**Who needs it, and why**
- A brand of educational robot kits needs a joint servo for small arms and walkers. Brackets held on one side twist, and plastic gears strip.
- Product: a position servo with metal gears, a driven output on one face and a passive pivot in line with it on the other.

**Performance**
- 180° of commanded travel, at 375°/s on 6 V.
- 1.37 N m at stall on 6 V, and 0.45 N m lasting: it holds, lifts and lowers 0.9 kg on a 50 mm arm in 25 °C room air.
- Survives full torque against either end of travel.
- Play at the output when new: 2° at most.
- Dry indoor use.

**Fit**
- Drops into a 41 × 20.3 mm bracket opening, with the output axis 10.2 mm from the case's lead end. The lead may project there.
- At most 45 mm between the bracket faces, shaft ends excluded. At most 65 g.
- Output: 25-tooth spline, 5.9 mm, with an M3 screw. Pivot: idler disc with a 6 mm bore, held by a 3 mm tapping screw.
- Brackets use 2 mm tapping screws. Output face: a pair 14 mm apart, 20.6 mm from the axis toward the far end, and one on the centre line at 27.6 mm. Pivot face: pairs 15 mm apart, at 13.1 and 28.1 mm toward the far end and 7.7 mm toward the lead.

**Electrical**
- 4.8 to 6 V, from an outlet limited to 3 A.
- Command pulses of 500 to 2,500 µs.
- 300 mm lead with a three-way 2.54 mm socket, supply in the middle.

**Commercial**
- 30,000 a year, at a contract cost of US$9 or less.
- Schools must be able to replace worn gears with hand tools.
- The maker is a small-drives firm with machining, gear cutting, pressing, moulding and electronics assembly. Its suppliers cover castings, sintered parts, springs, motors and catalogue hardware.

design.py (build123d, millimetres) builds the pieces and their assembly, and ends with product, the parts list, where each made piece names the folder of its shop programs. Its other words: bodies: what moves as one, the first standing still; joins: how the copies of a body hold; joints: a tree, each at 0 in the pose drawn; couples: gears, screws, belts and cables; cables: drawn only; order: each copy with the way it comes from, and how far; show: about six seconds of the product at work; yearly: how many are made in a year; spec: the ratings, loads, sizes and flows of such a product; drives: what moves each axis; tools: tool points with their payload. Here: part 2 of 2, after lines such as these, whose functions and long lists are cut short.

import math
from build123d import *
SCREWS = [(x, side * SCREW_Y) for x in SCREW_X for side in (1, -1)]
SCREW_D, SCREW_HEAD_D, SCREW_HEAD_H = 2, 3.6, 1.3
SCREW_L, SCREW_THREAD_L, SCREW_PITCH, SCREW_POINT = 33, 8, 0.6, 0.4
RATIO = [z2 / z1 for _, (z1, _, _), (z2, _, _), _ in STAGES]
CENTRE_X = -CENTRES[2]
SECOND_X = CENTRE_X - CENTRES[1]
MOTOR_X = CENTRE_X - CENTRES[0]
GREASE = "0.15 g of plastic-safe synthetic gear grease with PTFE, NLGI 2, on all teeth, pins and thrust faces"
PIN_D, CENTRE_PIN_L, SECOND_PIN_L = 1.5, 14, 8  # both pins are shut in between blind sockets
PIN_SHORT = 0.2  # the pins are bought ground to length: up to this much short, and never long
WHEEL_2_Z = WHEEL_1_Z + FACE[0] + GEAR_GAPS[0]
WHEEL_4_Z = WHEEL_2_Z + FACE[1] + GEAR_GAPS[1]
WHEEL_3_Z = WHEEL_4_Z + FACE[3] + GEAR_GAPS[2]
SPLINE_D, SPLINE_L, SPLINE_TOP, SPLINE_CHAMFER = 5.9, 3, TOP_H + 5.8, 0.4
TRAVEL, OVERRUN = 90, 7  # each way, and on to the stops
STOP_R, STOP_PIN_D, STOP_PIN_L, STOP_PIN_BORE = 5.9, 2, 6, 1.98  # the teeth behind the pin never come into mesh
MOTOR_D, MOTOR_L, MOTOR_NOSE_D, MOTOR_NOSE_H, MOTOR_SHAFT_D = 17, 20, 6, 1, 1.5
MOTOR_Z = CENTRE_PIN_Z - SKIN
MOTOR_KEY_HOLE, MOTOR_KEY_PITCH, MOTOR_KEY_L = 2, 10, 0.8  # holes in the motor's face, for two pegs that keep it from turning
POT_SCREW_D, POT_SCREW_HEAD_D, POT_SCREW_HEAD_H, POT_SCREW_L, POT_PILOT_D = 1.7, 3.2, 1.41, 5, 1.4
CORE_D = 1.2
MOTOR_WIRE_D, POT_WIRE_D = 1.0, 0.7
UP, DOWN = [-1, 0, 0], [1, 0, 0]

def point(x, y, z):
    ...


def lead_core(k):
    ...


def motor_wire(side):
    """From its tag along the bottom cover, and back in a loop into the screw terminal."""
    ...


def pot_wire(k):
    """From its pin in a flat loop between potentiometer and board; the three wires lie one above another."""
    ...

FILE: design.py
# Supply: one rail, 4.8 to 6 V and 2.9 A at stall, from the robot's controller through the plug and the lead's red and brown
#   cores (26 AWG, 3 A) to J1; U2 makes 3.3 V, 10 mA from it. The controller stops the servo by cutting it; there is no brake.
# Command: pulses of 500 to 2500 us on the orange core, through J1 to the microcontroller U1. It learns both stops at the
#   final test, and never aims nearer to them than OVERRUN. Without pulses the servo goes limp.
# Motor: driven at 20 kHz by the bridge Q1 to Q4 (4 A), through a red and a black wire from the screw terminal M1 (6 A). U1 reads the supply
#   through R6 and R7, and keeps the motor to TOP_VOLTS and PEAK_AMPS, and to a mean of 1.8 W in the warm winding.
#   After a second of standing it gives only the volts of LASTING_AMPS in the cold one, which leaves a reserve for the next lift.
#   A motor that its load has run up brakes through the high sides, with up to 3.5 A for some milliseconds.
# Sensor: the potentiometer lies between 3.3 V and ground by three wires from the holes RV1, its wiper on U1's converter.
# The five inner wires are 26 to 34 long, so that they can be joined with the board lying beside the case.
CABLES = [
    *[{"d": CORE_D, "finish": colour, "through": lead_core(k)} for k, colour in ((-1, "#a8502f plastic"), (0, "#dc2a1c plastic"), (1, "#f7a01e plastic"))],
    *[{"d": MOTOR_WIRE_D, "finish": colour, "through": motor_wire(side)} for side, colour in ((-1, "black plastic"), (1, "red plastic"))],
    *[{"d": POT_WIRE_D, "finish": colour, "through": pot_wire(k)} for k, colour in ((-1, "black plastic"), (0, "white plastic"), (1, "red plastic"))],
]

CASE = {"material": "PA6-GF30", "finish": "#2e2f32 plastic"}
BRASS = {"material": "brass C360", "finish": "brass"}
BRONZE = {"material": "phosphor bronze", "finish": "bronze"}
STEEL = {"material": "alloy steel 42CrMo4", "finish": "steel"}  # heat-treated bar, about 30 HRC
VOLTS, MOTOR_OHMS, MOTOR_RPM, MOTOR_CONSTANT = 6, 1.65, 18800, 2.9  # the last in mN m per A
TOP_VOLTS = 5.5  # the most that the board gives the motor: it sets the top speed
PEAK_AMPS, LASTING_AMPS, IDLE_AMPS = 2.9, 1.05, 0.17  # 1.42 and 0.46 N m at the output, with 69% through the greased gears
LASTING_RISE = 80  # K in the winding at 1.8 W
MOTOR = f"carbon-brush DC motor {MOTOR_D} x {MOTOR_L}, {VOLTS} V, {MOTOR_RPM} rpm, 10 mN m and 3.6 A at stall, with two {MOTOR_KEY_HOLE} mm holes {MOTOR_KEY_PITCH} mm apart in its face"
POT = "servo potentiometer 5 kOhm, 220 degrees, 10 mm square, with 3 mm D-shaft"
LEAD = "servo lead 300 mm, 3 x 26 AWG, with JR plug 2.54, 3 A"
UPPER, LOWER = "ball bearing MR106 6x10x2.5, open, clearance MC5", "ball bearing MR95 5x9x2.5, open, clearance MC5"
STALL, LASTING = 1.37, 0.45
ARM, PAYLOAD = 50, 0.9  # the lasting torque, as kg on an arm
SPEED = 375

product = {
    "name": "Dual-shaft metal-gear servo",
    "yearly": 30000,
    "pieces": {
        "Top cover": {"folder": "top_cover", **CASE},
        "Middle case": {"folder": "middle_case", **CASE},
        "Bottom cover": {"folder": "bottom_cover", **CASE},
        "Grommet": {"folder": "grommet", "material": "TPE", "finish": "black rubber"},
        "Output gear": {"folder": "output_gear", **BRASS},
        "First wheel": {"folder": "first_wheel", **BRASS},
        "Second wheel": {"folder": "second_wheel", **BRASS},
        "Third wheel": {"folder": "third_wheel", **BRASS},
        "Motor pinion": {"folder": "motor_pinion", **BRASS},
        "First pinion": {"folder": "first_pinion", **BRONZE},
        "Second pinion": {"folder": "second_pinion", **STEEL},
        "Third pinion": {"folder": "third_pinion", **STEEL},
        "Second bush": {"folder": "second_bush", **BRONZE},
        "Third bush": {"folder": "third_bush", **BRONZE},
        "Deck bush": {"folder": "deck_bush", **BRASS},
        "Cover bush": {"folder": "cover_bush", **BRASS},
        "Board": {"folder": "board", "material": "FR4", "finish": "green"},
        "Case screw": {"bought": f"thread-forming screw for plastics PB {SCREW_D}x{SCREW_L}, pan head, cross recess", "material": "steel", "finish": "blackened steel",
                       "threads": [{"male": True, "d": SCREW_D, "pitch": -SCREW_PITCH, "from": [0, 0, SCREW_THREAD_L - SCREW_L], "to": [0, 0, -SCREW_L]}]},
        "Potentiometer screw": {"bought": f"TAPPING {POT_SCREW_D}x{POT_SCREW_L}"},
        "Stop pin": {"bought": f"hardened and ground dowel pin ISO 8734 {STOP_PIN_D}x{STOP_PIN_L}", "material": "bearing steel 100Cr6", "finish": "steel"},
        "Centre pin": {"bought": f"hardened and ground dowel pin ISO 8734 {PIN_D}x{CENTRE_PIN_L}, length +0/-{PIN_SHORT}", "material": "bearing steel 100Cr6", "finish": "steel"},
        "Second pin": {"bought": f"hardened and ground dowel pin ISO 8734 {PIN_D}x{SECOND_PIN_L}, length +0/-{PIN_SHORT}", "material": "bearing steel 100Cr6", "finish": "steel"},
        "Upper bearing inner ring": {"bought": UPPER, "material": "bearing steel 100Cr6", "finish": "steel", "grams": 0.2},
        "Upper bearing outer ring": {"bought": UPPER, "material": "bearing steel 100Cr6", "finish": "steel", "grams": 0.35},
        "Lower bearing inner ring": {"bought": LOWER, "material": "bearing steel 100Cr6", "finish": "steel", "grams": 0.15},
        "Lower bearing outer ring": {"bought": LOWER, "material": "bearing steel 100Cr6", "finish": "steel", "grams": 0.35},
        "Motor": {"bought": MOTOR, "material": "steel", "finish": "zinc steel", "grams": 13},
        "Motor rotor": {"bought": MOTOR, "material": "steel", "finish": "steel", "grams": 6},
        "Potentiometer": {"bought": POT, "material": "PBT-GF30", "finish": "dark grey plastic", "grams": 0.8},
        "Potentiometer shaft": {"bought": POT, "material": "acetal (POM)", "finish": "black plastic", "grams": 0.2},
        "Plug": {"bought": LEAD, "material": "PA6", "finish": "black plastic", "grams": 0.25},
        "Plug contact": {"bought": LEAD, "material": "phosphor bronze", "finish": "gold", "grams": 0.08},
    },
    "bodies": {
        "case": ["Middle case-1"],
        "output": ["Output gear-1", "Stop pin-1", "Upper bearing inner ring-1", "Lower bearing outer ring-1", "Potentiometer shaft-1"],
        "gear 3": ["Third wheel-1", "Third pinion-1", "Third bush-1"],
        "gear 2": ["Second wheel-1", "Second pinion-1", "Second bush-1"],
        "gear 1": ["First wheel-1", "First pinion-1"],
        "rotor": ["Motor rotor-1", "Motor pinion-1"],
    },
    "joins": [
        ["First pinion-1", "First wheel-1", "press"],
        ["Second pinion-1", "Second wheel-1", "press"],
        ["Third pinion-1", "Third wheel-1", "press"],
        ["Second bush-1", "Second pinion-1", "press"],
        ["Third bush-1", "Third pinion-1", "press"],
        ["Motor pinion-1", "Motor rotor-1", "press"],
        ["Stop pin-1", "Output gear-1", "press"],
        ["Upper bearing outer ring-1", "Top cover-1", "press"],
        ["Lower bearing inner ring-1", "Middle case-1", "press"],
        ["Middle case-1", "Deck bush-1", "overmould"],
        ["Top cover-1", "Cover bush-1", "overmould"],
        ["Top cover-1", "Cover bush-2", "overmould"],
    ],
    "joints": [
        # The range is the command's; the stop pin meets the cover OVERRUN further on at each end
        {"name": "output", "type": "hinge", "on": "case", "moves": "output", "at": point(0, 0, WHEEL_4_Z), "axis": UP, "range": [-TRAVEL, TRAVEL]},
        {"name": "gear 3", "type": "hinge", "on": "case", "moves": "gear 3", "at": point(CENTRE_X, 0, WHEEL_3_Z), "axis": UP},
        {"name": "gear 2", "type": "hinge", "on": "case", "moves": "gear 2", "at": point(SECOND_X, 0, WHEEL_3_Z), "axis": UP},
        {"name": "gear 1", "type": "hinge", "on": "case", "moves": "gear 1", "at": point(CENTRE_X, 0, WHEEL_2_Z), "axis": UP},
        {"name": "rotor", "type": "hinge", "on": "case", "moves": "rotor", "at": point(MOTOR_X, 0, MOTOR_Z), "axis": UP},
    ],
    "couples": [
        {"follows": "gear 3", "drive": "output", "ratio": -RATIO[3], "between": ["Third pinion-1", "Output gear-1"]},
        {"follows": "gear 2", "drive": "gear 3", "ratio": -RATIO[2], "between": ["Second pinion-1", "Third wheel-1"]},
        {"follows": "gear 1", "drive": "gear 2", "ratio": -RATIO[1], "between": ["First pinion-1", "Second wheel-1"]},
        {"follows": "rotor", "drive": "gear 1", "ratio": -RATIO[0], "between": ["Motor pinion-1", "First wheel-1"]},
    ],
    "drives": [{"joint": "output", "by": ["Motor-1", "Motor rotor-1"], "rated": LASTING, "peak": STALL, "speed": SPEED, "brake": False}],
    "tools": [{"on": "Output gear-1", "at": point(0, ARM, SPLINE_TOP), "payload_kg": PAYLOAD}],
    "cables": CABLES,
    "order": [
        # The brass bushes come first because the case sections are moulded over them, not pushed on
        {"put": ["Deck bush-1"]},
        {"put": ["Middle case-1"], "from": DOWN, "travel": 10},
        {"put": ["Lower bearing inner ring-1", "Lower bearing outer ring-1"], "from": UP, "travel": 8},
        # The potentiometer comes with its wires on, and its shaft at mid-travel
        {"put": ["Potentiometer-1", "Potentiometer shaft-1"], "from": DOWN, "travel": 30},
        {"put": ["Potentiometer screw-1", "Potentiometer screw-2"], "from": DOWN, "travel": 20},
        # Each gear and pin gets its share of GREASE as it goes in
        {"group": "gear 1", "steps": [{"put": ["First wheel-1"]}, {"put": ["First pinion-1"], "from": UP, "travel": 5}]},
        {"put": ["@gear 1"], "from": [0, -1, 0], "travel": 22},
        {"put": ["Centre pin-1", "Second pin-1"], "from": UP, "travel": 12},
        {"group": "gear 2", "steps": [{"put": ["Second wheel-1"]}, {"put": ["Second pinion-1"], "from": UP, "travel": 5}, {"put": ["Second bush-1"], "from": DOWN, "travel": 10}]},
        {"put": ["@gear 2"], "from": UP, "travel": 14},
        # The output gear goes on alone, turned so that its slot meets the flat; gear 3 follows it down its own pin
        {"group": "output", "steps": [{"put": ["Output gear-1"]}, {"put": ["Stop pin-1"], "from": UP, "travel": 14}]},
        {"put": ["@output"], "from": UP, "travel": 12},
        {"group": "gear 3", "steps": [{"put": ["Third wheel-1"]}, {"put": ["Third pinion-1"], "from": DOWN, "travel": 5}, {"put": ["Third bush-1"], "from": DOWN, "travel": 8}]},
        {"put": ["@gear 3"], "from": UP, "travel": 16},
        {"group": "top", "steps": [{"put": ["Cover bush-1", "Cover bush-2"]}, {"put": ["Top cover-1"], "from": UP, "travel": 14},
                                   {"put": ["Upper bearing inner ring-1", "Upper bearing outer ring-1"], "from": DOWN, "travel": 15}]},
        {"put": ["@top"], "from": UP, "travel": 22},
        # The motor stands loose on its pegs until the bottom cover backs it up, and comes out the same way with its pinion
        {"group": "motor", "steps": [{"put": ["Motor-1", "Motor rotor-1"]}, {"put": ["Motor pinion-1"], "from": UP, "travel": 5}]},
        {"put": ["@motor"], "from": DOWN, "travel": 24},
        # The lead comes with its plug crimped on, is threaded through the grommet and is soldered to the board before
        # these go in; cables have no steps, so the plug stands last
        {"put": ["Board-1"], "from": DOWN, "travel": 14},
        {"put": ["Grommet-1"], "from": DOWN, "travel": 10},
        {"put": ["Bottom cover-1"], "from": DOWN, "travel": 14},
        {"put": [f"Case screw-{k + 1}" for k in range(len(SCREWS))], "from": UP, "travel": 38},
        {"put": ["Plug-1", "Plug contact-1", "Plug contact-2", "Plug contact-3"], "from": [0, 0, 1], "travel": 10},
    ],
    "show": [
        {"move": {"output": TRAVEL}, "seconds": 1.5},
        {"move": {"output": -TRAVEL}, "seconds": 2.5},
        {"move": {"output": TRAVEL / 2}, "seconds": 1.5},
        {"move": {"output": 0}, "seconds": 0.7},
    ],
    "spec": {"grams": 59, "volts": VOLTS, "loads": [{"joint": "output", "newton_metres": STALL}], "mates": [["Output gear-1", "M3"]], "lubricant": GREASE},
}
